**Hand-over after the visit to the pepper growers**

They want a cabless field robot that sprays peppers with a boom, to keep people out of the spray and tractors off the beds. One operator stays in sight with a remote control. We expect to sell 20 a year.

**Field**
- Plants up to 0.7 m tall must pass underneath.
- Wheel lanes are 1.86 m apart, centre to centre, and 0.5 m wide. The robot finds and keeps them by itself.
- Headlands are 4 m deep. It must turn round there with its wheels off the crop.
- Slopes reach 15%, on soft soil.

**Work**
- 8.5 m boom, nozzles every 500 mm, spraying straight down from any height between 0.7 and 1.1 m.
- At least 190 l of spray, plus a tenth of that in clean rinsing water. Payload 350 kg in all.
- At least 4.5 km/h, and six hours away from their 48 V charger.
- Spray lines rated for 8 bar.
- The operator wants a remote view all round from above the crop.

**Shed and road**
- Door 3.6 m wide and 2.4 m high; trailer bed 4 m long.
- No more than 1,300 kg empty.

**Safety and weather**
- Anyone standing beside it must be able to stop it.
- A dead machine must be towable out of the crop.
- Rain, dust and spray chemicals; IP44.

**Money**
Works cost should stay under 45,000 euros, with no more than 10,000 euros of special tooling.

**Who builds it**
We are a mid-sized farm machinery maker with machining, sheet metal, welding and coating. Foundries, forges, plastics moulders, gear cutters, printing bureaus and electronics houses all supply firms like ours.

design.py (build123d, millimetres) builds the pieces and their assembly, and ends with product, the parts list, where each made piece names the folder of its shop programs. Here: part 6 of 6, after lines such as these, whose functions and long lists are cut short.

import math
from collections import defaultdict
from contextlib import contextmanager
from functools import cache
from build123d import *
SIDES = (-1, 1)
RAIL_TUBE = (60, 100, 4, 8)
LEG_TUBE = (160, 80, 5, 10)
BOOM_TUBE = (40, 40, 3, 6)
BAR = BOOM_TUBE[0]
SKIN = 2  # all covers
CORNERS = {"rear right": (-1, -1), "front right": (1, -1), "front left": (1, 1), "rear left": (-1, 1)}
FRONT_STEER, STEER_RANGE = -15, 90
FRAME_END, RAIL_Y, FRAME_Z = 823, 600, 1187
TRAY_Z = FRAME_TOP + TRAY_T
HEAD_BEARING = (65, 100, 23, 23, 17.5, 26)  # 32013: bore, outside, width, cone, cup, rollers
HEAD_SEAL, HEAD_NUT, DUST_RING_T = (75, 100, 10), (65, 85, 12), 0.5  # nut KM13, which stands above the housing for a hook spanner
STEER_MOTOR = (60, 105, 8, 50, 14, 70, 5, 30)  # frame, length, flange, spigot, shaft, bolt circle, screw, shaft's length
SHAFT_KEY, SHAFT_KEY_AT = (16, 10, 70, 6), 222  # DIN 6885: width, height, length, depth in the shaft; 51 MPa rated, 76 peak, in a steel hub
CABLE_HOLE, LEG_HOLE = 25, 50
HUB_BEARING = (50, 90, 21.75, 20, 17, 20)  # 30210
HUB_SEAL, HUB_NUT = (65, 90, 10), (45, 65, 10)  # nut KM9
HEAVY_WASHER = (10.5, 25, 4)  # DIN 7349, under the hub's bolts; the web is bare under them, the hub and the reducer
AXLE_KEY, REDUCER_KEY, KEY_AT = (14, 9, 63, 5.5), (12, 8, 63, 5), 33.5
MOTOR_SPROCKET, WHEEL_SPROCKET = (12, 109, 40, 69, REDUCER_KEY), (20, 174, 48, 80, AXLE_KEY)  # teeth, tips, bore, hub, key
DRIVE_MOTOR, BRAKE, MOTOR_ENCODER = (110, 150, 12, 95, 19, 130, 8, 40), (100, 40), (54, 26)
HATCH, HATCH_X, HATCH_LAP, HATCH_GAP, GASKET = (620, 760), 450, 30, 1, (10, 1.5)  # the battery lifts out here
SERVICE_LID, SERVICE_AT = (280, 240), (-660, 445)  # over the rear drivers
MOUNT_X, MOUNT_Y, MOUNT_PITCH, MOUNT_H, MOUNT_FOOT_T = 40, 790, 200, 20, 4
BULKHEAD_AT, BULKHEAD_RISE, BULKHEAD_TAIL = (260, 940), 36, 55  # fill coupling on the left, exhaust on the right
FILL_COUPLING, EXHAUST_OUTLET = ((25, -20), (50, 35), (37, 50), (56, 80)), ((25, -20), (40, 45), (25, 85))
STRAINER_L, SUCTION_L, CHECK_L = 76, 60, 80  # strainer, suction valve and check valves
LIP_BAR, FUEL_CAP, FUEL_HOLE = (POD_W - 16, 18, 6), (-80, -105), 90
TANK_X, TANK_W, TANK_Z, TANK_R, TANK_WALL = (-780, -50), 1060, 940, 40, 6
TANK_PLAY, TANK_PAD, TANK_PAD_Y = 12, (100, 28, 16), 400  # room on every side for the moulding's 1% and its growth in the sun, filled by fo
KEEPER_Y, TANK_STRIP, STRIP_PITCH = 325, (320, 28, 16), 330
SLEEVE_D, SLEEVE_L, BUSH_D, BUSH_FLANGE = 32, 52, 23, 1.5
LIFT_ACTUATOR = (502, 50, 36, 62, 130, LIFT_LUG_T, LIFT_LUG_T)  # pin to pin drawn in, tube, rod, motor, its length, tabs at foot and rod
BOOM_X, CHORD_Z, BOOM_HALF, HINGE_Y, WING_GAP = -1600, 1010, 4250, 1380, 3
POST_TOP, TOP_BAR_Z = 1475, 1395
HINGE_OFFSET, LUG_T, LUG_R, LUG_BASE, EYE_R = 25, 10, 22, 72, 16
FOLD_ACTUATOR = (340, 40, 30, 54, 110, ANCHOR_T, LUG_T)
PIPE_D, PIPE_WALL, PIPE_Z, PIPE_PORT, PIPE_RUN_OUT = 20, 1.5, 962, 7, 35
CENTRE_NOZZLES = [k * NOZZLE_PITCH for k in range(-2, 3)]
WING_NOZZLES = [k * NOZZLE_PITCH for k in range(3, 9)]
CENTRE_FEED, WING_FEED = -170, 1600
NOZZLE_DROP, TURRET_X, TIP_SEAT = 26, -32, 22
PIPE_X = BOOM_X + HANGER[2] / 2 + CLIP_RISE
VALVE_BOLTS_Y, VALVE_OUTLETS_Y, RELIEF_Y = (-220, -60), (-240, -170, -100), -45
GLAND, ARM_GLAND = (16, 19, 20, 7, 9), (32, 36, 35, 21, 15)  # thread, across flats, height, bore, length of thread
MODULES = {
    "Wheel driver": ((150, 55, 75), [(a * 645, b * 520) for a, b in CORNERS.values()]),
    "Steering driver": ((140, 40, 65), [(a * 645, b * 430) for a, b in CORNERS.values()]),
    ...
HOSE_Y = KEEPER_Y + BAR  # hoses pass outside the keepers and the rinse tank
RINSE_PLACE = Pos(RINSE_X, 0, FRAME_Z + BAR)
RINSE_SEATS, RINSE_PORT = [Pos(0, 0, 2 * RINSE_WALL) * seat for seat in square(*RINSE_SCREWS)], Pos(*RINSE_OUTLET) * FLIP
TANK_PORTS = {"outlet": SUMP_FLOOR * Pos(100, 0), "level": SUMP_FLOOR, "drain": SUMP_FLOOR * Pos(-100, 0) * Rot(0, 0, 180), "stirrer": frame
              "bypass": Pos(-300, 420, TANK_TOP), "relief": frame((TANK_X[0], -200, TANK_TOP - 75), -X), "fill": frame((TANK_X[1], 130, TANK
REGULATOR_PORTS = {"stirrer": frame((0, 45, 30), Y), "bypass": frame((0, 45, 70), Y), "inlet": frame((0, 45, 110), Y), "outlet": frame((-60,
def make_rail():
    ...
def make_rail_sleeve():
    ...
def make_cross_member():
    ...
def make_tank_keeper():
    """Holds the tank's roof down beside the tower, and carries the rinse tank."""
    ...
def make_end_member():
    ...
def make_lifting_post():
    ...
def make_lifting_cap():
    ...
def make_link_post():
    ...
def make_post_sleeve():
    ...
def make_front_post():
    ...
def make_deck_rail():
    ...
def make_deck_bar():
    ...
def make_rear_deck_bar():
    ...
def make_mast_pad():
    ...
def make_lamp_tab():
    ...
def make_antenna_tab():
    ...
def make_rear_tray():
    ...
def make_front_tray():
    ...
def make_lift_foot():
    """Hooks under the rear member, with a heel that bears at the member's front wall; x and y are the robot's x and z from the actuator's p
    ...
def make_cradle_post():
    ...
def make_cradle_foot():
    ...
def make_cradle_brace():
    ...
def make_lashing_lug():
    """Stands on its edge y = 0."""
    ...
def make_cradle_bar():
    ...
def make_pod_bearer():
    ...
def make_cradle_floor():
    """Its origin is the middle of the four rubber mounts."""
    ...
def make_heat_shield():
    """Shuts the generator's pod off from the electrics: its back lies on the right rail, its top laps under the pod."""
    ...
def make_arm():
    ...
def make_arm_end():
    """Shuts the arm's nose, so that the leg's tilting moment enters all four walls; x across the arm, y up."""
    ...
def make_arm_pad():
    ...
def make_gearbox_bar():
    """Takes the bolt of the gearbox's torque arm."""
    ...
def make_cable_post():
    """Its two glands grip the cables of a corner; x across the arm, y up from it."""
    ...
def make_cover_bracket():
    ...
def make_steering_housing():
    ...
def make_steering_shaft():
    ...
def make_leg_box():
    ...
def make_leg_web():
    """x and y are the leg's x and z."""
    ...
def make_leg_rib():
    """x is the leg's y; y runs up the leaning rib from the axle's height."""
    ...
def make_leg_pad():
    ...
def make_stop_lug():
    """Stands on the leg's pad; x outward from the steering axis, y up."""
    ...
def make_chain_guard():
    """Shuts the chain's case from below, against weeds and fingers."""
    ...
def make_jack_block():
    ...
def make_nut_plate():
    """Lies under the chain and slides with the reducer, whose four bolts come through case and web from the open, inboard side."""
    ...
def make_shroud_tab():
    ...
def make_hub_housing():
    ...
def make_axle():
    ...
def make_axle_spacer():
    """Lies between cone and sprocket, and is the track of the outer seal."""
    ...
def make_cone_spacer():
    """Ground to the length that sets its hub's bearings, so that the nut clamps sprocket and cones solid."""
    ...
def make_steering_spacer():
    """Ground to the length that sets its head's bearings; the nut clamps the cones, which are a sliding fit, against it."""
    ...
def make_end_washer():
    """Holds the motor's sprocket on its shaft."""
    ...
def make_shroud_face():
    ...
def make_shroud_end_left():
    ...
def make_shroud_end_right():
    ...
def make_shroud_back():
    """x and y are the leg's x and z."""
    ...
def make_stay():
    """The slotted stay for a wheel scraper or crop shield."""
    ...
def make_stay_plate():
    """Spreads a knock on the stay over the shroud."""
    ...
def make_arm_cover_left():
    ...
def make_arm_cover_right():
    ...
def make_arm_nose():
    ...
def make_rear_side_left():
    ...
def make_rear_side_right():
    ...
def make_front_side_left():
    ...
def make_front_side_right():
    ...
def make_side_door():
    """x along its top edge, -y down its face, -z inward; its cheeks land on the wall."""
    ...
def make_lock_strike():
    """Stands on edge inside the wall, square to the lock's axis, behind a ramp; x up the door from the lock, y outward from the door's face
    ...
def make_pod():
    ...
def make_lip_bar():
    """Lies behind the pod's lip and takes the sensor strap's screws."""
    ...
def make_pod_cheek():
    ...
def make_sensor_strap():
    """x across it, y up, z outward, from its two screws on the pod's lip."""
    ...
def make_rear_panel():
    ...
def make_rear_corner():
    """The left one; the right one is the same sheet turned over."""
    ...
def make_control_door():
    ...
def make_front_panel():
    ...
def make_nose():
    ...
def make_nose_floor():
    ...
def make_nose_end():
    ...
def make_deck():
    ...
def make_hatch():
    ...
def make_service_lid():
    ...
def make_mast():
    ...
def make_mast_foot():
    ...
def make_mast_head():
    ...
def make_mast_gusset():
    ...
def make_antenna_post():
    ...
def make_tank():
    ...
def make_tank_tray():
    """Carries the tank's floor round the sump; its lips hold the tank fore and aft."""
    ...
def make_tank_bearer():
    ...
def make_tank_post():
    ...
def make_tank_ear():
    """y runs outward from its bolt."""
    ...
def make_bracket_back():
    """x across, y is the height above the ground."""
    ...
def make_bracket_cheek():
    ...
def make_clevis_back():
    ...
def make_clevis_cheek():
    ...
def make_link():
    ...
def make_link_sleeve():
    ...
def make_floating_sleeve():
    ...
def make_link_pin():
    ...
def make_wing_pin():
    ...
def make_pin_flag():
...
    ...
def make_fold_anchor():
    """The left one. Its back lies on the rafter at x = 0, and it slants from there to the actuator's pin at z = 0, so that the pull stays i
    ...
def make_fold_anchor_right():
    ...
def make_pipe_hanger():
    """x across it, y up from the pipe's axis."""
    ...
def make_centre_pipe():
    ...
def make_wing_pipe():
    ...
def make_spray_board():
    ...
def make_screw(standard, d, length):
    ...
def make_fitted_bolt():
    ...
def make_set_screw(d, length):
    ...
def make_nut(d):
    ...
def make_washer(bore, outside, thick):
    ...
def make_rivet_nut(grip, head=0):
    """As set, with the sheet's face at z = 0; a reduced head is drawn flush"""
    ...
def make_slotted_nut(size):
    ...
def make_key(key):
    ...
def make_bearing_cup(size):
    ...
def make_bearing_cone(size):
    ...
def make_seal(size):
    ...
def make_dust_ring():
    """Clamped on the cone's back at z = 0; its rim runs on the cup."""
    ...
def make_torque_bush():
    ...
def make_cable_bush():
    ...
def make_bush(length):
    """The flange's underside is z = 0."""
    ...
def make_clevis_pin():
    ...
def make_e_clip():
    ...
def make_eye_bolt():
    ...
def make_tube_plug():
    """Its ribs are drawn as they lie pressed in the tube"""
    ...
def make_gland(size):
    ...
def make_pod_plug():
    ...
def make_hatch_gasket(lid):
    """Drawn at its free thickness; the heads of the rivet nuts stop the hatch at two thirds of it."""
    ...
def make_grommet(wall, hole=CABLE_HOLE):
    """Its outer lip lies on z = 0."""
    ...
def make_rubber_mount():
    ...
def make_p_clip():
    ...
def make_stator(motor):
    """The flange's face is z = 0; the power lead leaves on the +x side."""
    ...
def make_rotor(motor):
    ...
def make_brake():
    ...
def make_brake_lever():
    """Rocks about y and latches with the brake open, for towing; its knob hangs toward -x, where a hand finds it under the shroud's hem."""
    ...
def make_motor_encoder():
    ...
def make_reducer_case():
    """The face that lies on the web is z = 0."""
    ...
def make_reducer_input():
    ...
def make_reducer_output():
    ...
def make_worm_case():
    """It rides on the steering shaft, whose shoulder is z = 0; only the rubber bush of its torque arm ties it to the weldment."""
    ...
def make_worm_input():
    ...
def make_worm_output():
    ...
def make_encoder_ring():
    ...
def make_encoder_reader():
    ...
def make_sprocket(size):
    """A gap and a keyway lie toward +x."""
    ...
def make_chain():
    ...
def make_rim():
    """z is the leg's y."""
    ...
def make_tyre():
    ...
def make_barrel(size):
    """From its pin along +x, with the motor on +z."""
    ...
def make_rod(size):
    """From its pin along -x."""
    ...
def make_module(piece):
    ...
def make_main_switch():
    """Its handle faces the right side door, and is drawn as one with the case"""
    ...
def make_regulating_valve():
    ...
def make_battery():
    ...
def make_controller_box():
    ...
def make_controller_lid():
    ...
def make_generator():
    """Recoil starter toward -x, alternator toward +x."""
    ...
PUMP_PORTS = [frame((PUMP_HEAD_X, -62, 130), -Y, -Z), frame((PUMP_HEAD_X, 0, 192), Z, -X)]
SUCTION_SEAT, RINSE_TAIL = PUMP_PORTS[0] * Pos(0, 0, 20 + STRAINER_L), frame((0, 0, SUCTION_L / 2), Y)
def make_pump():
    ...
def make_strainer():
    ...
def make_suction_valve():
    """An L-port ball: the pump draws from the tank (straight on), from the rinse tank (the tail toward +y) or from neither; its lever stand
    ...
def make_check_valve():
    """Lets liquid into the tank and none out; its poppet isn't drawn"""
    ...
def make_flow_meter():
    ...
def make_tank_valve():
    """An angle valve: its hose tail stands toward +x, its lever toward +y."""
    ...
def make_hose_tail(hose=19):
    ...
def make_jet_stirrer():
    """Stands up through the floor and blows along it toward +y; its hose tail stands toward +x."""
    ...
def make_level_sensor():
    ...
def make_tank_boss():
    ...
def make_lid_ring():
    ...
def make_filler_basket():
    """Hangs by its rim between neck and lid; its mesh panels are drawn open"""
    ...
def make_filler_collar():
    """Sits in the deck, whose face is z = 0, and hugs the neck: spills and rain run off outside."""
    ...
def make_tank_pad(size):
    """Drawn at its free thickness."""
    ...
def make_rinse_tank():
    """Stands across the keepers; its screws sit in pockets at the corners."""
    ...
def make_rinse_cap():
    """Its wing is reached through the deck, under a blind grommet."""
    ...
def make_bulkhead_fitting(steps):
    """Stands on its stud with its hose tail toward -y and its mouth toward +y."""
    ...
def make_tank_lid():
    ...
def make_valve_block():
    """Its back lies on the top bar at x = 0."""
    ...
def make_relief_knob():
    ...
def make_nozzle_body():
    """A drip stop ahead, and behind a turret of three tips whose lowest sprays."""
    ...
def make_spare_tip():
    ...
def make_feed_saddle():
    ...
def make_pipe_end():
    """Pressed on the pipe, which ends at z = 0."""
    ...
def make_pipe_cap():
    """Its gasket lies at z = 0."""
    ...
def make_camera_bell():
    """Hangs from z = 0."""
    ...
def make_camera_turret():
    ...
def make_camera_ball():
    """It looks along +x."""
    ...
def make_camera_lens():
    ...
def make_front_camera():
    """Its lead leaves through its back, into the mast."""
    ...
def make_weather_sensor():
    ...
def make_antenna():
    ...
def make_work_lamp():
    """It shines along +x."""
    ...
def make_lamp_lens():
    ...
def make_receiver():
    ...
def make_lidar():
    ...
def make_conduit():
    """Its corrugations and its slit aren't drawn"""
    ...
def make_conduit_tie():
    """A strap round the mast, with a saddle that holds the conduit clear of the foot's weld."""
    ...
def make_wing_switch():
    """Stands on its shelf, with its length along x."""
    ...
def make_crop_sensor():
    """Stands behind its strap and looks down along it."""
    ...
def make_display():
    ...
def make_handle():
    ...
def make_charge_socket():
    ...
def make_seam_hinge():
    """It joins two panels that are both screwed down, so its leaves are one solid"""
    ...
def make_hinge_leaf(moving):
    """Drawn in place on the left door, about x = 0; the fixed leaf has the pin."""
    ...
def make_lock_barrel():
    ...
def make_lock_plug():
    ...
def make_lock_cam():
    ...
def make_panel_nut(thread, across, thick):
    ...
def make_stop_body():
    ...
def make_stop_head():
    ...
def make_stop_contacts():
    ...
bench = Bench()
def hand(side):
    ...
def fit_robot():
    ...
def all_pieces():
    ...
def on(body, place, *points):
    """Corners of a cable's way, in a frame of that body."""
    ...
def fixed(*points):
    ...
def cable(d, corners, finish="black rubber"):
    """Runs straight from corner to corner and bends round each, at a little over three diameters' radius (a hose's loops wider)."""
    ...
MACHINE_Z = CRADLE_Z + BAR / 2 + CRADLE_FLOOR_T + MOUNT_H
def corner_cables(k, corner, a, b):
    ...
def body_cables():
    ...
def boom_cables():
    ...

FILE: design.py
def hoses():
    """Fill coupling - tank or rinse tank - suction valve - strainer - pump - regulating valve - flow meter - section valves - pipes.
    The stirrer has a branch of its own. Bypass and relief run freely back to the tank through check valves: all 30 l/min pass at under 0.5 bar."""
    pump, valve = Pos(MOUNT_X, MOUNT_Y, MACHINE_Z), Pos(*MODULES["Regulating valve"][1][0], TRAY_Z)
    valves, tail = Pos(BOOM_X - BAR / 2 - 50, 0, TOP_BAR_Z - 110), (PIPE_X - 45, PIPE_Z - NOZZLE_DROP)
    strainer, delivery = (pump * PUMP_PORTS[0]).position, (pump * PUMP_PORTS[1]).position
    aside = HOSE_Y - (valve * REGULATOR_PORTS["inlet"]).position.Y
    generator, bulkhead_y, bulkhead_z = Pos(MOUNT_X, -MOUNT_Y, MACHINE_Z), BULKHEAD_AT[1] - BULKHEAD_TAIL, MACHINE_Z - MOUNT_H + BULKHEAD_RISE
    runs = [
        cable(32, fixed((BULKHEAD_AT[0], bulkhead_y, bulkhead_z), (BULKHEAD_AT[0], 450, bulkhead_z)) + on("frame", TANK_PORTS["fill"], (0, 0, 310), (0, 0, 52))),
        cable(26, on("frame", TANK_PORTS["outlet"], (54, 0, 38), (strainer.X - TANK_PORTS["outlet"].position.X, 0, 38)) + fixed((strainer.X, 400, strainer.Z)) + on("frame", pump * SUCTION_SEAT, (0, 0, SUCTION_L + 30))),
        cable(26, on("frame", RINSE_PLACE * RINSE_PORT, (0, 0, 44), (0, 0, 150)) + fixed((80, HOSE_Y, 1060)) + on("frame", pump * SUCTION_SEAT * RINSE_TAIL, (0, 0, 190), (0, 0, 54))),
        cable(26, on("frame", pump * PUMP_PORTS[1], (0, 0, 64)) + fixed((delivery.X, delivery.Y, 1305), (delivery.X - 90, 560, 1305), (110, HOSE_Y, 1400)) + on("frame", valve * REGULATOR_PORTS["inlet"], (0, 0, aside), (0, 0, 35))),
        cable(26, on("frame", valve * REGULATOR_PORTS["bypass"], (0, 0, 35), (0, 0, 125)) + on("frame", TANK_PORTS["bypass"], (0, 0, 185), (0, 0, 8 + CHECK_L))),
        cable(26, on("frame", valve * REGULATOR_PORTS["stirrer"], (0, 0, 35), (0, 0, aside)) + fixed((20, HOSE_Y, 1320)) + on("frame", TANK_PORTS["stirrer"], (180, 0, 38), (54, 0, 38))),
        cable(26, on("frame", valve * REGULATOR_PORTS["outlet"], (0, 0, 110), (0, 0, 230)) + fixed((-900, 130, 1120)) + on("right lower link", Location(), (-1200, 70, 1020), (-1520, -420, 1130))
              + on("boom", valves, (0, VALVE_OUTLETS_Y[0] - 190, 0), (0, VALVE_OUTLETS_Y[0] - 80, 0)), "#d9534a rubber"),
        cable(26, on("boom", valves, (0, RELIEF_Y, -65), (0, RELIEF_Y, -180)) + on("right lower link", Location(), (-1480, -90, 1100), (-1220, -230, 960)) + on("frame", TANK_PORTS["relief"], (0, 0, 190), (0, 0, 8 + CHECK_L))),
        cable(19, on("boom", valves, (0, CENTRE_FEED, -55), (0, CENTRE_FEED, -140)) + on("boom", Location(), (tail[0] - 90, CENTRE_FEED, tail[1]), (tail[0], CENTRE_FEED, tail[1]))),
        cable(28, on("frame", generator, (150, 90, 245), (245, 90, 245)) + fixed((BULKHEAD_AT[0], -700, bulkhead_z), (BULKHEAD_AT[0], -bulkhead_y, bulkhead_z)), "grey steel"),  # lagged metal exhaust hose
        cable(16, on("frame", generator * Pos(*FUEL_CAP), (0, -55, 416), (0, -115, 380), (0, -85, 220), (-55, -95, 90), (-46, -126, 5), (-46, -126, -40))),  # the spill cup's drain
    ]
    for side, y in zip(SIDES, VALVE_OUTLETS_Y[::2]):
        along = on("boom", Location(), (BOOM_X - 32, y, CHORD_Z), (BOOM_X - 32, side * (HINGE_Y - 330), CHORD_Z), (BOOM_X - 150, side * (HINGE_Y - 130), CHORD_Z + 130))  # slack for the fold
        loop = on(f"{hand(side)} wing", Location(), (BOOM_X - 150, side * (WING_FEED - 20), CHORD_Z + 130), (tail[0] - 90, side * WING_FEED, tail[1]), (tail[0], side * WING_FEED, tail[1]))
        runs.append(cable(19, on("boom", valves, (0, y, -55), (0, y, -140)) + along + loop))
    return runs


def harness():
    return [run for k, (corner, signs) in enumerate(CORNERS.items()) for run in corner_cables(k, corner, *signs)] + body_cables() + boom_cables() + hoses()


if __name__ == "__main__":
    fit_robot()
    places = bench.places
    assembly = Compound(children=[
        *[at * make_rail() for at in places["Rail"]],  # Rail
        *[at * make_end_member() for at in places["End member"]],  # End member
        *[at * make_cross_member() for at in places["Cross member"]],  # Cross member
        *[at * make_tank_keeper() for at in places["Tank keeper"]],  # Tank keeper
        *[at * make_rear_tray() for at in places["Rear tray"]],  # Rear tray
        *[at * make_front_tray() for at in places["Front tray"]],  # Front tray
        *[at * make_lift_foot() for at in places["Lift foot"]],  # Lift foot
        *[at * make_link_post() for at in places["Link post"]],  # Link post
        *[at * make_front_post() for at in places["Front post"]],  # Front post
        *[at * make_lifting_post() for at in places["Lifting post"]],  # Lifting post
        *[at * make_lifting_cap() for at in places["Lifting cap"]],  # Lifting cap
        *[at * make_deck_rail() for at in places["Deck rail"]],  # Deck rail
        *[at * make_rail_sleeve() for at in places["Rail sleeve"]],  # Rail sleeve
        *[at * make_post_sleeve() for at in places["Post sleeve"]],  # Post sleeve
        *[at * make_antenna_tab() for at in places["Antenna tab"]],  # Antenna tab
        *[at * make_cradle_post() for at in places["Cradle post"]],  # Cradle post
        *[at * make_cradle_brace() for at in places["Cradle brace"]],  # Cradle brace
        *[at * make_lashing_lug() for at in places["Lashing lug"]],  # Lashing lug
        *[at * make_cradle_foot() for at in places["Cradle foot"]],  # Cradle foot
        *[at * make_pod_bearer() for at in places["Pod bearer"]],  # Pod bearer
        *[at * make_cradle_bar() for at in places["Cradle bar"]],  # Cradle bar
        *[at * make_cradle_floor() for at in places["Cradle floor"]],  # Cradle floor
        *[at * make_heat_shield() for at in places["Heat shield"]],  # Heat shield
        *[at * make_deck_bar() for at in places["Deck bar"]],  # Deck bar
        *[at * make_rear_deck_bar() for at in places["Rear deck bar"]],  # Rear deck bar
        *[at * make_mast_pad() for at in places["Mast pad"]],  # Mast pad
        *[at * make_lamp_tab() for at in places["Lamp tab"]],  # Lamp tab
        *[at * make_arm() for at in places["Arm"]],  # Arm
        *[at * make_arm_end() for at in places["Arm end"]],  # Arm end
        *[at * make_arm_pad() for at in places["Arm pad"]],  # Arm pad
        *[at * make_gearbox_bar() for at in places["Gearbox bar"]],  # Gearbox bar
        *[at * make_cover_bracket() for at in places["Cover bracket"]],  # Cover bracket
        *[at * make_cable_post() for at in places["Cable post"]],  # Cable post
        *[at * make_rivet_nut(RAIL_TUBE[2]) for at in places["Long rivet nut"]],  # Long rivet nut
        *[at * make_rivet_nut(BOOM_TUBE[2]) for at in places["Rivet nut"]],  # Rivet nut
        *[at * make_tank_tray() for at in places["Tank tray"]],  # Tank tray
        *[at * make_tank_bearer() for at in places["Tank bearer"]],  # Tank bearer
        *[at * make_tank_post() for at in places["Tank post"]],  # Tank post
        *[at * make_tank_ear() for at in places["Tank ear"]],  # Tank ear
        *[at * make_tank() for at in places["Tank"]],  # Tank
        *[at * make_lid_ring() for at in places["Lid ring"]],  # Lid ring
        *[at * make_tank_boss() for at in places["Tank boss"]],  # Tank boss
        *[at * make_tank_valve() for at in places["Tank valve"]],  # Tank valve
        *[at * make_jet_stirrer() for at in places["Jet stirrer"]],  # Jet stirrer
        *[at * make_check_valve() for at in places["Check valve"]],  # Check valve
        *[at * make_level_sensor() for at in places["Level sensor"]],  # Level sensor
        *[at * make_hose_tail() for at in places["Hose tail"]],  # Hose tail
        *[at * make_hose_tail(FILL_COUPLING[0][0]) for at in places["Fill tail"]],  # Fill tail
        *[at * make_tank_pad(TANK_PAD) for at in places["Tank pad"]],  # Tank pad
        *[at * make_tank_pad(TANK_STRIP) for at in places["Tank strip"]],  # Tank strip
        *[at * make_screw("ISO4017", 10, 130) for at in places["Bolt M10x130"]],  # Bolt M10x130
        *[at * make_nut(10) for at in places["Nut M10"]],  # Nut M10
        *[at * make_rinse_tank() for at in places["Rinse tank"]],  # Rinse tank
        *[at * make_rinse_cap() for at in places["Rinse cap"]],  # Rinse cap
        *[at * make_screw("ISO7380", 5, 20) for at in places["Button screw M5x20"]],  # Button screw M5x20
        *[at * make_steering_housing() for at in places["Steering housing"]],  # Steering housing
        *[at * make_bearing_cup(HEAD_BEARING) for at in places["Cup 32013"]],  # Cup 32013
        *[at * make_bearing_cone(HEAD_BEARING) for at in places["Cone 32013"]],  # Cone 32013
        *[at * make_seal(HEAD_SEAL) for at in places["Steering seal"]],  # Steering seal
        *[at * make_screw("ISO4762", 10, 12) for at in places["Cap screw M10x12"]],  # Cap screw M10x12
        *[at * make_screw("ISO4762", 10, 25) for at in places["Cap screw M10x25"]],  # Cap screw M10x25
        *[at * make_screw("ISO4017", 10, 25) for at in places["Bolt M10x25"]],  # Bolt M10x25
        *[at * make_leg_box() for at in places["Leg box"]],  # Leg box
        *[at * make_leg_web() for at in places["Leg web"]],  # Leg web
        *[at * make_leg_rib() for at in places["Leg rib"]],  # Leg rib
        *[at * make_leg_pad() for at in places["Leg pad"]],  # Leg pad
        *[at * make_stop_lug() for at in places["Stop lug"]],  # Stop lug
        *[at * make_chain_guard() for at in places["Chain guard"]],  # Chain guard
        *[at * make_jack_block() for at in places["Jack block"]],  # Jack block
        *[at * make_shroud_tab() for at in places["Shroud tab"]],  # Shroud tab
        *[at * make_grommet(LEG_TUBE[2]) for at in places["Grommet"]],  # Grommet
        *[at * make_grommet(LEG_TUBE[2], LEG_HOLE) for at in places["Leg grommet"]],  # Leg grommet
        *[at * make_hub_housing() for at in places["Hub housing"]],  # Hub housing
        *[at * make_bearing_cup(HUB_BEARING) for at in places["Cup 30210"]],  # Cup 30210
        *[at * make_bearing_cone(HUB_BEARING) for at in places["Cone 30210"]],  # Cone 30210
        *[at * make_seal(HUB_SEAL) for at in places["Hub seal"]],  # Hub seal
        *[at * make_axle() for at in places["Axle"]],  # Axle
        *[at * make_axle_spacer() for at in places["Axle spacer"]],  # Axle spacer
        *[at * make_cone_spacer() for at in places["Cone spacer"]],  # Cone spacer
        *[at * make_steering_spacer() for at in places["Steering spacer"]],  # Steering spacer
        *[at * make_washer(*HEAVY_WASHER) for at in places["Heavy washer"]],  # Heavy washer
        *[at * make_key(AXLE_KEY) for at in places["Axle key"]],  # Axle key
        *[at * make_sprocket(WHEEL_SPROCKET) for at in places["Wheel sprocket"]],  # Wheel sprocket
        *[at * make_slotted_nut(HUB_NUT) for at in places["Axle nut"]],  # Axle nut
        *[at * make_reducer_case() for at in places["Reducer case"]],  # Reducer case
        *[at * make_reducer_input() for at in places["Reducer input"]],  # Reducer input
        *[at * make_reducer_output() for at in places["Reducer output"]],  # Reducer output
        *[at * make_stator(DRIVE_MOTOR) for at in places["Drive stator"]],  # Drive stator
        *[at * make_rotor(DRIVE_MOTOR) for at in places["Drive rotor"]],  # Drive rotor
        *[at * make_brake() for at in places["Drive brake"]],  # Drive brake
        *[at * make_brake_lever() for at in places["Brake lever"]],  # Brake lever
        *[at * make_motor_encoder() for at in places["Drive encoder"]],  # Drive encoder
        *[at * make_set_screw(5, 6) for at in places["Set screw M5x6"]],  # Set screw M5x6
        *[at * make_screw("ISO4762", 8, 25) for at in places["Cap screw M8x25"]],  # Cap screw M8x25
        *[at * make_nut_plate() for at in places["Nut plate"]],  # Nut plate
        *[at * make_washer(10.5, 20, 2) for at in places["Washer M10"]],  # Washer M10
        *[at * make_screw("ISO4017", 10, 150) for at in places["Bolt M10x150"]],  # Bolt M10x150
        *[at * make_screw("ISO4017", 12, 50) for at in places["Bolt M12x50"]],  # Bolt M12x50
        *[at * make_panel_nut(12, 18, 10.8) for at in places["Plain nut M12"]],  # Plain nut M12
        *[at * make_key(REDUCER_KEY) for at in places["Reducer key"]],  # Reducer key
        *[at * make_sprocket(MOTOR_SPROCKET) for at in places["Motor sprocket"]],  # Motor sprocket
        *[at * make_end_washer() for at in places["End washer"]],  # End washer
        *[at * make_screw("ISO4017", 16, 35) for at in places["Bolt M16x35"]],  # Bolt M16x35
        *[at * make_chain() for at in places["Chain"]],  # Chain
        *[at * make_steering_shaft() for at in places["Steering shaft"]],  # Steering shaft
        *[at * make_shroud_face() for at in places["Shroud face"]],  # Shroud face
        *[at * make_shroud_end_right() for at in places["Shroud end right"]],  # Shroud end right
        *[at * make_shroud_end_left() for at in places["Shroud end left"]],  # Shroud end left
        *[at * make_stay_plate() for at in places["Stay plate"]],  # Stay plate
        *[at * make_stay() for at in places["Stay"]],  # Stay
        *[at * make_screw("ISO7380", 6, 12) for at in places["Button screw M6x12"]],  # Button screw M6x12
        *[at * make_screw("ISO7380", 6, 8) for at in places["Button screw M6x8"]],  # Button screw M6x8
        *[at * make_shroud_back() for at in places["Shroud back"]],  # Shroud back
        *[at * make_screw("ISO7380", 5, 10) for at in places["Button screw M5x10"]],  # Button screw M5x10
        *[at * make_rim() for at in places["Rim"]],  # Rim
        *[at * make_tyre() for at in places["Tyre"]],  # Tyre
        *[at * make_screw("ISO4017", 12, 20) for at in places["Bolt M12x20"]],  # Bolt M12x20
        *[at * make_dust_ring() for at in places["Dust ring"]],  # Dust ring
        *[at * make_slotted_nut(HEAD_NUT) for at in places["Steering nut"]],  # Steering nut
        *[at * make_key(SHAFT_KEY) for at in places["Steering key"]],  # Steering key
        *[at * make_worm_case() for at in places["Worm case"]],  # Worm case
        *[at * make_worm_input() for at in places["Worm input"]],  # Worm input
        *[at * make_worm_output() for at in places["Worm output"]],  # Worm output
        *[at * make_torque_bush() for at in places["Torque bush"]],  # Torque bush
        *[at * make_screw("ISO4017", 12, 45) for at in places["Bolt M12x45"]],  # Bolt M12x45
        *[at * make_cable_bush() for at in places["Cable bush"]],  # Cable bush
        *[at * make_stator(STEER_MOTOR) for at in places["Steering stator"]],  # Steering stator
        *[at * make_rotor(STEER_MOTOR) for at in places["Steering rotor"]],  # Steering rotor
        *[at * make_motor_encoder() for at in places["Steering encoder"]],  # Steering encoder
        *[at * make_screw("ISO4762", 5, 20) for at in places["Cap screw M5x20"]],  # Cap screw M5x20
        *[at * make_encoder_ring() for at in places["Encoder ring"]],  # Encoder ring
        *[at * make_set_screw(4, 8) for at in places["Set screw M4x8"]],  # Set screw M4x8
        *[at * make_encoder_reader() for at in places["Encoder reader"]],  # Encoder reader
        *[at * make_screw("ISO4762", 3, 20) for at in places["Cap screw M3x20"]],  # Cap screw M3x20
        *[at * make_gland(ARM_GLAND) for at in places["Arm gland"]],  # Arm gland
        *[at * make_panel_nut(ARM_GLAND[0], 41, 7) for at in places["Arm gland nut"]],  # Arm gland nut
        *[at * make_rear_panel() for at in places["Rear panel"]],  # Rear panel
        *[at * make_rear_corner() for at in places["Rear corner"]],  # Rear corner
        *[at * make_control_door() for at in places["Control door"]],  # Control door
        *[at * make_screw("TAPPING", 4.2, 13) for at in places["Tapping screw 4.2x13"]],  # Tapping screw 4.2x13
        *[at * make_display() for at in places["Display"]],  # Display
        *[at * make_charge_socket() for at in places["Charge socket"]],  # Charge socket
        *[at * make_front_panel() for at in places["Front panel"]],  # Front panel
        *[at * make_grommet(SKIN) for at in places["Panel grommet"]],  # Panel grommet
        *[at * make_screw("ISO7380", 5, 16) for at in places["Button screw M5x16"]],  # Button screw M5x16
        *[at * make_nose() for at in places["Nose"]],  # Nose
        *[at * make_nose_floor() for at in places["Nose floor"]],  # Nose floor
        *[at * make_nose_end() for at in places["Nose end"]],  # Nose end
        *[at * make_lidar() for at in places["Lidar"]],  # Lidar
        *[at * make_bracket_back() for at in places["Bracket back"]],  # Bracket back
        *[at * make_bracket_cheek() for at in places["Bracket cheek"]],  # Bracket cheek
        *[at * make_screw("ISO4017", 12, 90) for at in places["Bolt M12x90"]],  # Bolt M12x90
        *[at * make_nut(12) for at in places["Nut M12"]],  # Nut M12
        *[at * make_rubber_mount() for at in places["Rubber mount"]],  # Rubber mount
        *[at * make_nut(8) for at in places["Nut M8"]],  # Nut M8
        *[at * make_generator() for at in places["Generator"]],  # Generator
        *[at * make_screw("ISO4017", 8, 12) for at in places["Bolt M8x12"]],  # Bolt M8x12
        *[at * make_pump() for at in places["Pump"]],  # Pump
        *[at * make_strainer() for at in places["Strainer"]],  # Strainer
        *[at * make_suction_valve() for at in places["Suction valve"]],  # Suction valve
        *[at * make_bulkhead_fitting(EXHAUST_OUTLET) for at in places["Exhaust outlet"]],  # Exhaust outlet
        *[at * make_bulkhead_fitting(FILL_COUPLING) for at in places["Fill coupling"]],  # Fill coupling
        *[at * make_battery() for at in places["Battery"]],  # Battery
        *[at * make_screw("ISO4017", 8, 20) for at in places["Bolt M8x20"]],  # Bolt M8x20
        *[at * make_module("Wheel driver") for at in places["Wheel driver"]],  # Wheel driver
        *[at * make_module("Steering driver") for at in places["Steering driver"]],  # Steering driver
        *[at * make_main_switch() for at in places["Main switch"]],  # Main switch
        *[at * make_module("Main fuse") for at in places["Main fuse"]],  # Main fuse
        *[at * make_module("Distribution box") for at in places["Distribution box"]],  # Distribution box
        *[at * make_module("Converter") for at in places["Converter"]],  # Converter
        *[at * make_module("Navigation computer") for at in places["Navigation computer"]],  # Navigation computer
        *[at * make_module("Vehicle controller") for at in places["Vehicle controller"]],  # Vehicle controller
        *[at * make_module("Horn") for at in places["Horn"]],  # Horn
        *[at * make_regulating_valve() for at in places["Regulating valve"]],  # Regulating valve
        *[at * make_module("Actuator driver") for at in places["Actuator driver"]],  # Actuator driver
        *[at * make_controller_box() for at in places["Controller box"]],  # Controller box
        *[at * make_flow_meter() for at in places["Flow meter"]],  # Flow meter
        *[at * make_spray_board() for at in places["Spray board"]],  # Spray board
        *[at * make_screw("ISO4762", 3, 8) for at in places["Cap screw M3x8"]],  # Cap screw M3x8
        *[at * make_controller_lid() for at in places["Controller lid"]],  # Controller lid
        *[at * make_screw("ISO4762", 4, 12) for at in places["Cap screw M4x12"]],  # Cap screw M4x12
        *[at * make_rear_side_right() for at in places["Rear side right"]],  # Rear side right
        *[at * make_handle() for at in places["Handle"]],  # Handle
        *[at * make_front_side_right() for at in places["Front side right"]],  # Front side right
        *[at * make_side_door() for at in places["Side door"]],  # Side door
        *[at * make_lock_strike() for at in places["Lock strike"]],  # Lock strike
        *[at * make_hinge_leaf(0) for at in places["Fixed leaf"]],  # Fixed leaf
        *[at * make_hinge_leaf(1) for at in places["Door leaf"]],  # Door leaf
        *[at * make_screw("TAPPING", 4.2, 9.5) for at in places["Tapping screw 4.2x9.5"]],  # Tapping screw 4.2x9.5
        *[at * make_lock_barrel() for at in places["Lock barrel"]],  # Lock barrel
        *[at * make_lock_plug() for at in places["Lock plug"]],  # Lock plug
        *[at * make_panel_nut(19, 22, 3) for at in places["Lock nut"]],  # Lock nut
        *[at * make_lock_cam() for at in places["Lock cam"]],  # Lock cam
        *[at * make_seam_hinge() for at in places["Seam hinge"]],  # Seam hinge
        *[at * make_pod() for at in places["Pod"]],  # Pod
        *[at * make_pod_cheek() for at in places["Pod cheek"]],  # Pod cheek
        *[at * make_pod_plug() for at in places["Pod plug"]],  # Pod plug
        *[at * make_lip_bar() for at in places["Lip bar"]],  # Lip bar
        *[at * make_sensor_strap() for at in places["Sensor strap"]],  # Sensor strap
        *[at * make_crop_sensor() for at in places["Crop sensor"]],  # Crop sensor
        *[at * make_screw("ISO7380", 4, 12) for at in places["Button screw M4x12"]],  # Button screw M4x12
        *[at * make_screw("ISO7380", 5, 12) for at in places["Button screw M5x12"]],  # Button screw M5x12
        *[at * make_rear_side_left() for at in places["Rear side left"]],  # Rear side left
        *[at * make_front_side_left() for at in places["Front side left"]],  # Front side left
        *[at * make_link() for at in places["Link"]],  # Link
        *[at * make_link_sleeve() for at in places["Link sleeve"]],  # Link sleeve
        *[at * make_floating_sleeve() for at in places["Floating sleeve"]],  # Floating sleeve
        *[at * make_hoop_leg() for at in places["Hoop leg"]],  # Hoop leg
        *[at * make_hoop_top() for at in places["Hoop top"]],  # Hoop top
        *[at * make_hoop_tie() for at in places["Hoop tie"]],  # Hoop tie
        *[at * make_lift_lug() for at in places["Lift lug"]],  # Lift lug
        *[at * make_bush(16.5) for at in places["Link bush"]],  # Link bush
        *[at * make_pin_flag() for at in places["Pin flag"]],  # Pin flag
        *[at * make_link_pin() for at in places["Link pin"]],  # Link pin
        *[at * make_screw("ISO4762", 5, 10) for at in places["Cap screw M5x10"]],  # Cap screw M5x10
        *[at * make_barrel(LIFT_ACTUATOR) for at in places["Lift barrel"]],  # Lift barrel
        *[at * make_rod(LIFT_ACTUATOR) for at in places["Lift rod"]],  # Lift rod
        *[at * make_clevis_pin() for at in places["Clevis pin"]],  # Clevis pin
        *[at * make_e_clip() for at in places["E-clip"]],  # E-clip
        *[at * make_arm_cover_left() for at in places["Arm cover left"]],  # Arm cover left
        *[at * make_arm_nose() for at in places["Arm nose"]],  # Arm nose
        *[at * make_stop_body() for at in places["Stop body"]],  # Stop body
        *[at * make_stop_head() for at in places["Stop head"]],  # Stop head
        *[at * make_stop_contacts() for at in places["Stop contacts"]],  # Stop contacts
        *[at * make_arm_cover_right() for at in places["Arm cover right"]],  # Arm cover right
        *[at * make_deck() for at in places["Deck"]],  # Deck
        *[at * make_gland(GLAND) for at in places["Cable gland"]],  # Cable gland
        *[at * make_panel_nut(GLAND[0], 22, 5) for at in places["Gland nut"]],  # Gland nut
        *[at * make_rivet_nut(SKIN, HATCH_GAP) for at in places["Hatch nut"]],  # Hatch nut
        *[at * make_hatch_gasket(HATCH) for at in places["Hatch gasket"]],  # Hatch gasket
        *[at * make_set_screw(10, 30) for at in places["Set screw M10x30"]],  # Set screw M10x30
        *[at * make_antenna_post() for at in places["Antenna post"]],  # Antenna post
        *[at * make_antenna() for at in places["Antenna"]],  # Antenna
        *[at * make_work_lamp() for at in places["Work lamp"]],  # Work lamp
        *[at * make_lamp_lens() for at in places["Lamp lens"]],  # Lamp lens
        *[at * make_eye_bolt() for at in places["Eye bolt"]],  # Eye bolt
        *[at * make_hatch() for at in places["Hatch"]],  # Hatch
        *[at * make_hatch_gasket(SERVICE_LID) for at in places["Service gasket"]],  # Service gasket
        *[at * make_service_lid() for at in places["Service lid"]],  # Service lid
        *[at * make_receiver() for at in places["Receiver"]],  # Receiver
        *[at * make_filler_collar() for at in places["Filler collar"]],  # Filler collar
        *[at * make_filler_basket() for at in places["Filler basket"]],  # Filler basket
        *[at * make_tank_lid() for at in places["Tank lid"]],  # Tank lid
        *[at * make_mast_foot() for at in places["Mast foot"]],  # Mast foot
        *[at * make_mast() for at in places["Mast"]],  # Mast
        *[at * make_mast_head() for at in places["Mast head"]],  # Mast head
        *[at * make_mast_gusset() for at in places["Mast gusset"]],  # Mast gusset
        *[at * make_conduit() for at in places["Conduit"]],  # Conduit
        *[at * make_conduit_tie() for at in places["Conduit tie"]],  # Conduit tie
        *[at * make_weather_sensor() for at in places["Weather sensor"]],  # Weather sensor
        *[at * make_camera_bell() for at in places["Camera bell"]],  # Camera bell
        *[at * make_camera_turret() for at in places["Camera turret"]],  # Camera turret
        *[at * make_camera_ball() for at in places["Camera ball"]],  # Camera ball
        *[at * make_camera_lens() for at in places["Camera lens"]],  # Camera lens
        *[at * make_front_camera() for at in places["Front camera"]],  # Front camera
        *[at * make_centre_chord() for at in places["Centre chord"]],  # Centre chord
        *[at * make_boom_post() for at in places["Boom post"]],  # Boom post
        *[at * make_hinge_post() for at in places["Hinge post"]],  # Hinge post
        *[at * make_wing_stop() for at in places["Wing stop"]],  # Wing stop
        *[at * make_switch_shelf() for at in places["Switch shelf"]],  # Switch shelf
        *[at * make_rafter() for at in places["Rafter"]],  # Rafter
        *[at * make_post_gusset() for at in places["Post gusset"]],  # Post gusset
        *[at * make_foot_gusset() for at in places["Foot gusset"]],  # Foot gusset
        *[at * make_rafter_gusset() for at in places["Rafter gusset"]],  # Rafter gusset
        *[at * make_fixed_lug() for at in places["Fixed lug"]],  # Fixed lug
        *[at * make_clevis_back() for at in places["Clevis back"]],  # Clevis back
        *[at * make_clevis_cheek() for at in places["Clevis cheek"]],  # Clevis cheek
        *[at * make_anchor_sleeve() for at in places["Anchor sleeve"]],  # Anchor sleeve
        *[at * make_top_bar() for at in places["Top bar"]],  # Top bar
        *[at * make_boom_sleeve() for at in places["Boom sleeve"]],  # Boom sleeve
        *[at * make_pipe_hanger() for at in places["Pipe hanger"]],  # Pipe hanger
        *[at * make_tube_plug() for at in places["Post plug"]],  # Post plug
        *[at * make_fold_anchor() for at in places["Fold anchor"]],  # Fold anchor
        *[at * make_fold_anchor_right() for at in places["Fold anchor right"]],  # Fold anchor right
        *[at * make_wing_switch() for at in places["Wing switch"]],  # Wing switch
        *[at * make_fitted_bolt() for at in places["Fitted bolt"]],  # Fitted bolt
        *[at * make_valve_block() for at in places["Valve block"]],  # Valve block
        *[at * make_relief_knob() for at in places["Relief knob"]],  # Relief knob
        *[at * make_screw("ISO4017", 8, 50) for at in places["Bolt M8x50"]],  # Bolt M8x50
        *[at * make_centre_pipe() for at in places["Centre pipe"]],  # Centre pipe
        *[at * make_nozzle_body() for at in places["Nozzle body"]],  # Nozzle body
        *[at * make_spare_tip() for at in places["Fine tip"]],  # Fine tip
        *[at * make_spare_tip() for at in places["Coarse tip"]],  # Coarse tip
        *[at * make_p_clip() for at in places["P-clip"]],  # P-clip
        *[at * make_feed_saddle() for at in places["Feed saddle"]],  # Feed saddle
        *[at * make_pipe_end() for at in places["Pipe end"]],  # Pipe end
        *[at * make_pipe_cap() for at in places["Pipe cap"]],  # Pipe cap
        *[at * make_wing_chord() for at in places["Wing chord"]],  # Wing chord
        *[at * make_wing_post() for at in places["Wing post"]],  # Wing post
        *[at * make_wing_strut() for at in places["Wing strut"]],  # Wing strut
        *[at * make_wing_top() for at in places["Wing top"]],  # Wing top
        *[at * make_wing_scarf() for at in places["Wing scarf"]],  # Wing scarf
        *[at * make_wing_cap() for at in places["Wing cap"]],  # Wing cap
        *[at * make_switch_flag() for at in places["Switch flag"]],  # Switch flag
        *[at * make_wing_gusset() for at in places["Wing gusset"]],  # Wing gusset
        *[at * make_wing_lug() for at in places["Wing lug"]],  # Wing lug
        *[at * make_wing_lever() for at in places["Wing lever"]],  # Wing lever
        *[at * make_bush(LUG_T + BUSH_FLANGE) for at in places["Wing bush"]],  # Wing bush
        *[at * make_tube_plug() for at in places["Tip plug"]],  # Tip plug
        *[at * make_wing_pipe() for at in places["Wing pipe"]],  # Wing pipe
        *[at * make_wing_pin() for at in places["Wing pin"]],  # Wing pin
        *[at * make_barrel(FOLD_ACTUATOR) for at in places["Fold barrel"]],  # Fold barrel
        *[at * make_rod(FOLD_ACTUATOR) for at in places["Fold rod"]],  # Fold rod
    ])
    lift, left_fold, right_fold = ({joint["name"]: joint.get("range") for joint in bench.joints}[name] for name in ("lift", "left fold", "right fold"))
    product = {
        "name": "High-clearance boom-spraying field robot",
        "yearly": 20,
        "pieces": all_pieces(),
        "bodies": dict(bench.bodies),
        "joins": bench.joins,  # screws in tapped holes also get medium thread locker, which isn't listed
        "joints": bench.joints,
        "loops": bench.loops,
        "couples": bench.couples,
        "drives": bench.drives,
        "rolls": {"along": [1, 0, 0], "wheels": [[f"{corner} wheel", f"Tyre-{k}"] for k, corner in enumerate(CORNERS, 1)]},

        "tools": [{"on": "Tank-1", "at": [sum(TANK_X) / 2, 0, FRAME_Z], "payload_kg": 350}],  # 215 l of liquid, and implements counted at the tank
        # 48 V, 200 A: battery - fuse box (250 A) - main switch - distribution box (single cores 50 mm2, d 14; minus over the fuse box's bar).
        #   On the battery's side of the main switch: generator (42 A) and charging socket (50 A), each 2 x 10 mm2, d 17, on a 63 A way of the fuse box.
        #   So the switch parts every load from all three sources, the generator never loses its battery, and the battery charges with the switch off.
        #   Behind the switch, ahead of the box's contactors: only the converter (17 A, fuse 25 A; d 8).
        #   Behind the contactors, each wheel driver (42 A, fuse 63 A; 2 x 10 mm2, d 17) feeds its motor (42 A, limited to 63 A) and 24 V brake by a torsion cable
        #   4 x 10 + 2 x 1 mm2, d 20, and reads the motor's encoder by a d 6 cable; both are threaded up the steering shaft with their slim plugs on (cores d 7, brake pair d 5).
        #   Each steering driver (fuse 20 A; 2 x 2.5 mm2, d 8) feeds its motor (11 A; d 8) and reads motor and ring encoder (d 5 each).
        #   The pump (11 A, fuse 20 A; d 10) has its own driver; the generator's fan and starter are its own.
        # 24 V, 30 A, on with the main switch: the converter's fused outputs, by two-core cables.
        #   Navigation computer (2 A; d 6): both antennas, both cameras (PoE), weather sensor, lidar and both crop sensors, one cable each.
        #   Vehicle controller (4 A; d 8): lamps, horn, display, and CAN with 24 V for logic only (d 5) to all drivers, pump, battery and spray board,
        #   and through the distribution box to generator and radio.
        #   Spray board (2 A, fuse 4 A; d 6): section valves (d 8), regulating valve (d 6), flow and pressure (d 5), tank level (d 5).
        #   Distribution box (17 A, fuse 20 A; d 8): safety relay, contactor coils and the switched rail.
        # 24 V, 16 A, switched by two relays in series in the distribution box:
        #   Each wheel driver's brake input and safe torque off (1 A; d 6). The brakes have no other supply; for towing each has a latching hand lever,
        #   and the drivers try the brakes at each start, so the robot doesn't drive off with one latched open.
        #   Actuator driver (12 A; d 8): the lift (12 A; d 8) or both folds (6 A each; d 7), with their end switches and position sensors, and both wing switches (d 5).
        # Stop circuit: both contacts of the four stop buttons (d 6 each) and of the radio's stop (d 5), the main switch's early-break pair (d 6)
        #   and the charging socket's pilot pair (d 5) lie in series in the safety relay's two channels.
        #   With no software it drops both 48 V contactors and the switched 24 V, and opens the generator's ignition loop (with its CAN, d 6):
        #   wheels, steering, pump and actuators lose their power, the spring brakes close and the engine stops.
        # By itself the robot drives only forward, with the lidar watching the boom's whole width; it reverses, crabs, spins and folds
        #   only while the remote's hold-to-run button is pressed. Horn and lamps warn before each start.
        "cables": harness(),  # hoses are among them; their clips, and the ties of the looms, aren't drawn
        "order": bench.order,
        "show": [
            {"move": {"front right leg": -FRONT_STEER, "front left leg": -FRONT_STEER, "lift": lift[0] / 2, "camera tilt": 35}, "seconds": 1},
            {"move": {"roll": 900, "camera pan": 100}, "seconds": 2, "steady": True},
            {"move": {"lift": lift[1], "camera tilt": 0}, "seconds": 1},
            {"move": {"left fold": left_fold[0], "right fold": right_fold[0]}, "seconds": 1.5},
            {"move": {f"{corner} leg": -a * b * 45 - FRONT_STEER * (a > 0) for corner, (a, b) in CORNERS.items()}, "seconds": 1},
        ],
        "spec": {
            "grams": 1050000,
            "volts": 48,
            "ip": 44,
            "flows": [{"of": "water", "bar": 8, "in": [PIPE_X - 42, feed, PIPE_Z - NOZZLE_DROP], "out": [PIPE_X + TURRET_X, nozzle, PIPE_Z - NOZZLE_DROP - TIP_SEAT - 10], "bore": 3}
                      for feed, nozzle in [(CENTRE_FEED, CENTRE_NOZZLES[-1])] + [(side * WING_FEED, side * WING_NOZZLES[-1]) for side in SIDES]],
        },
    }
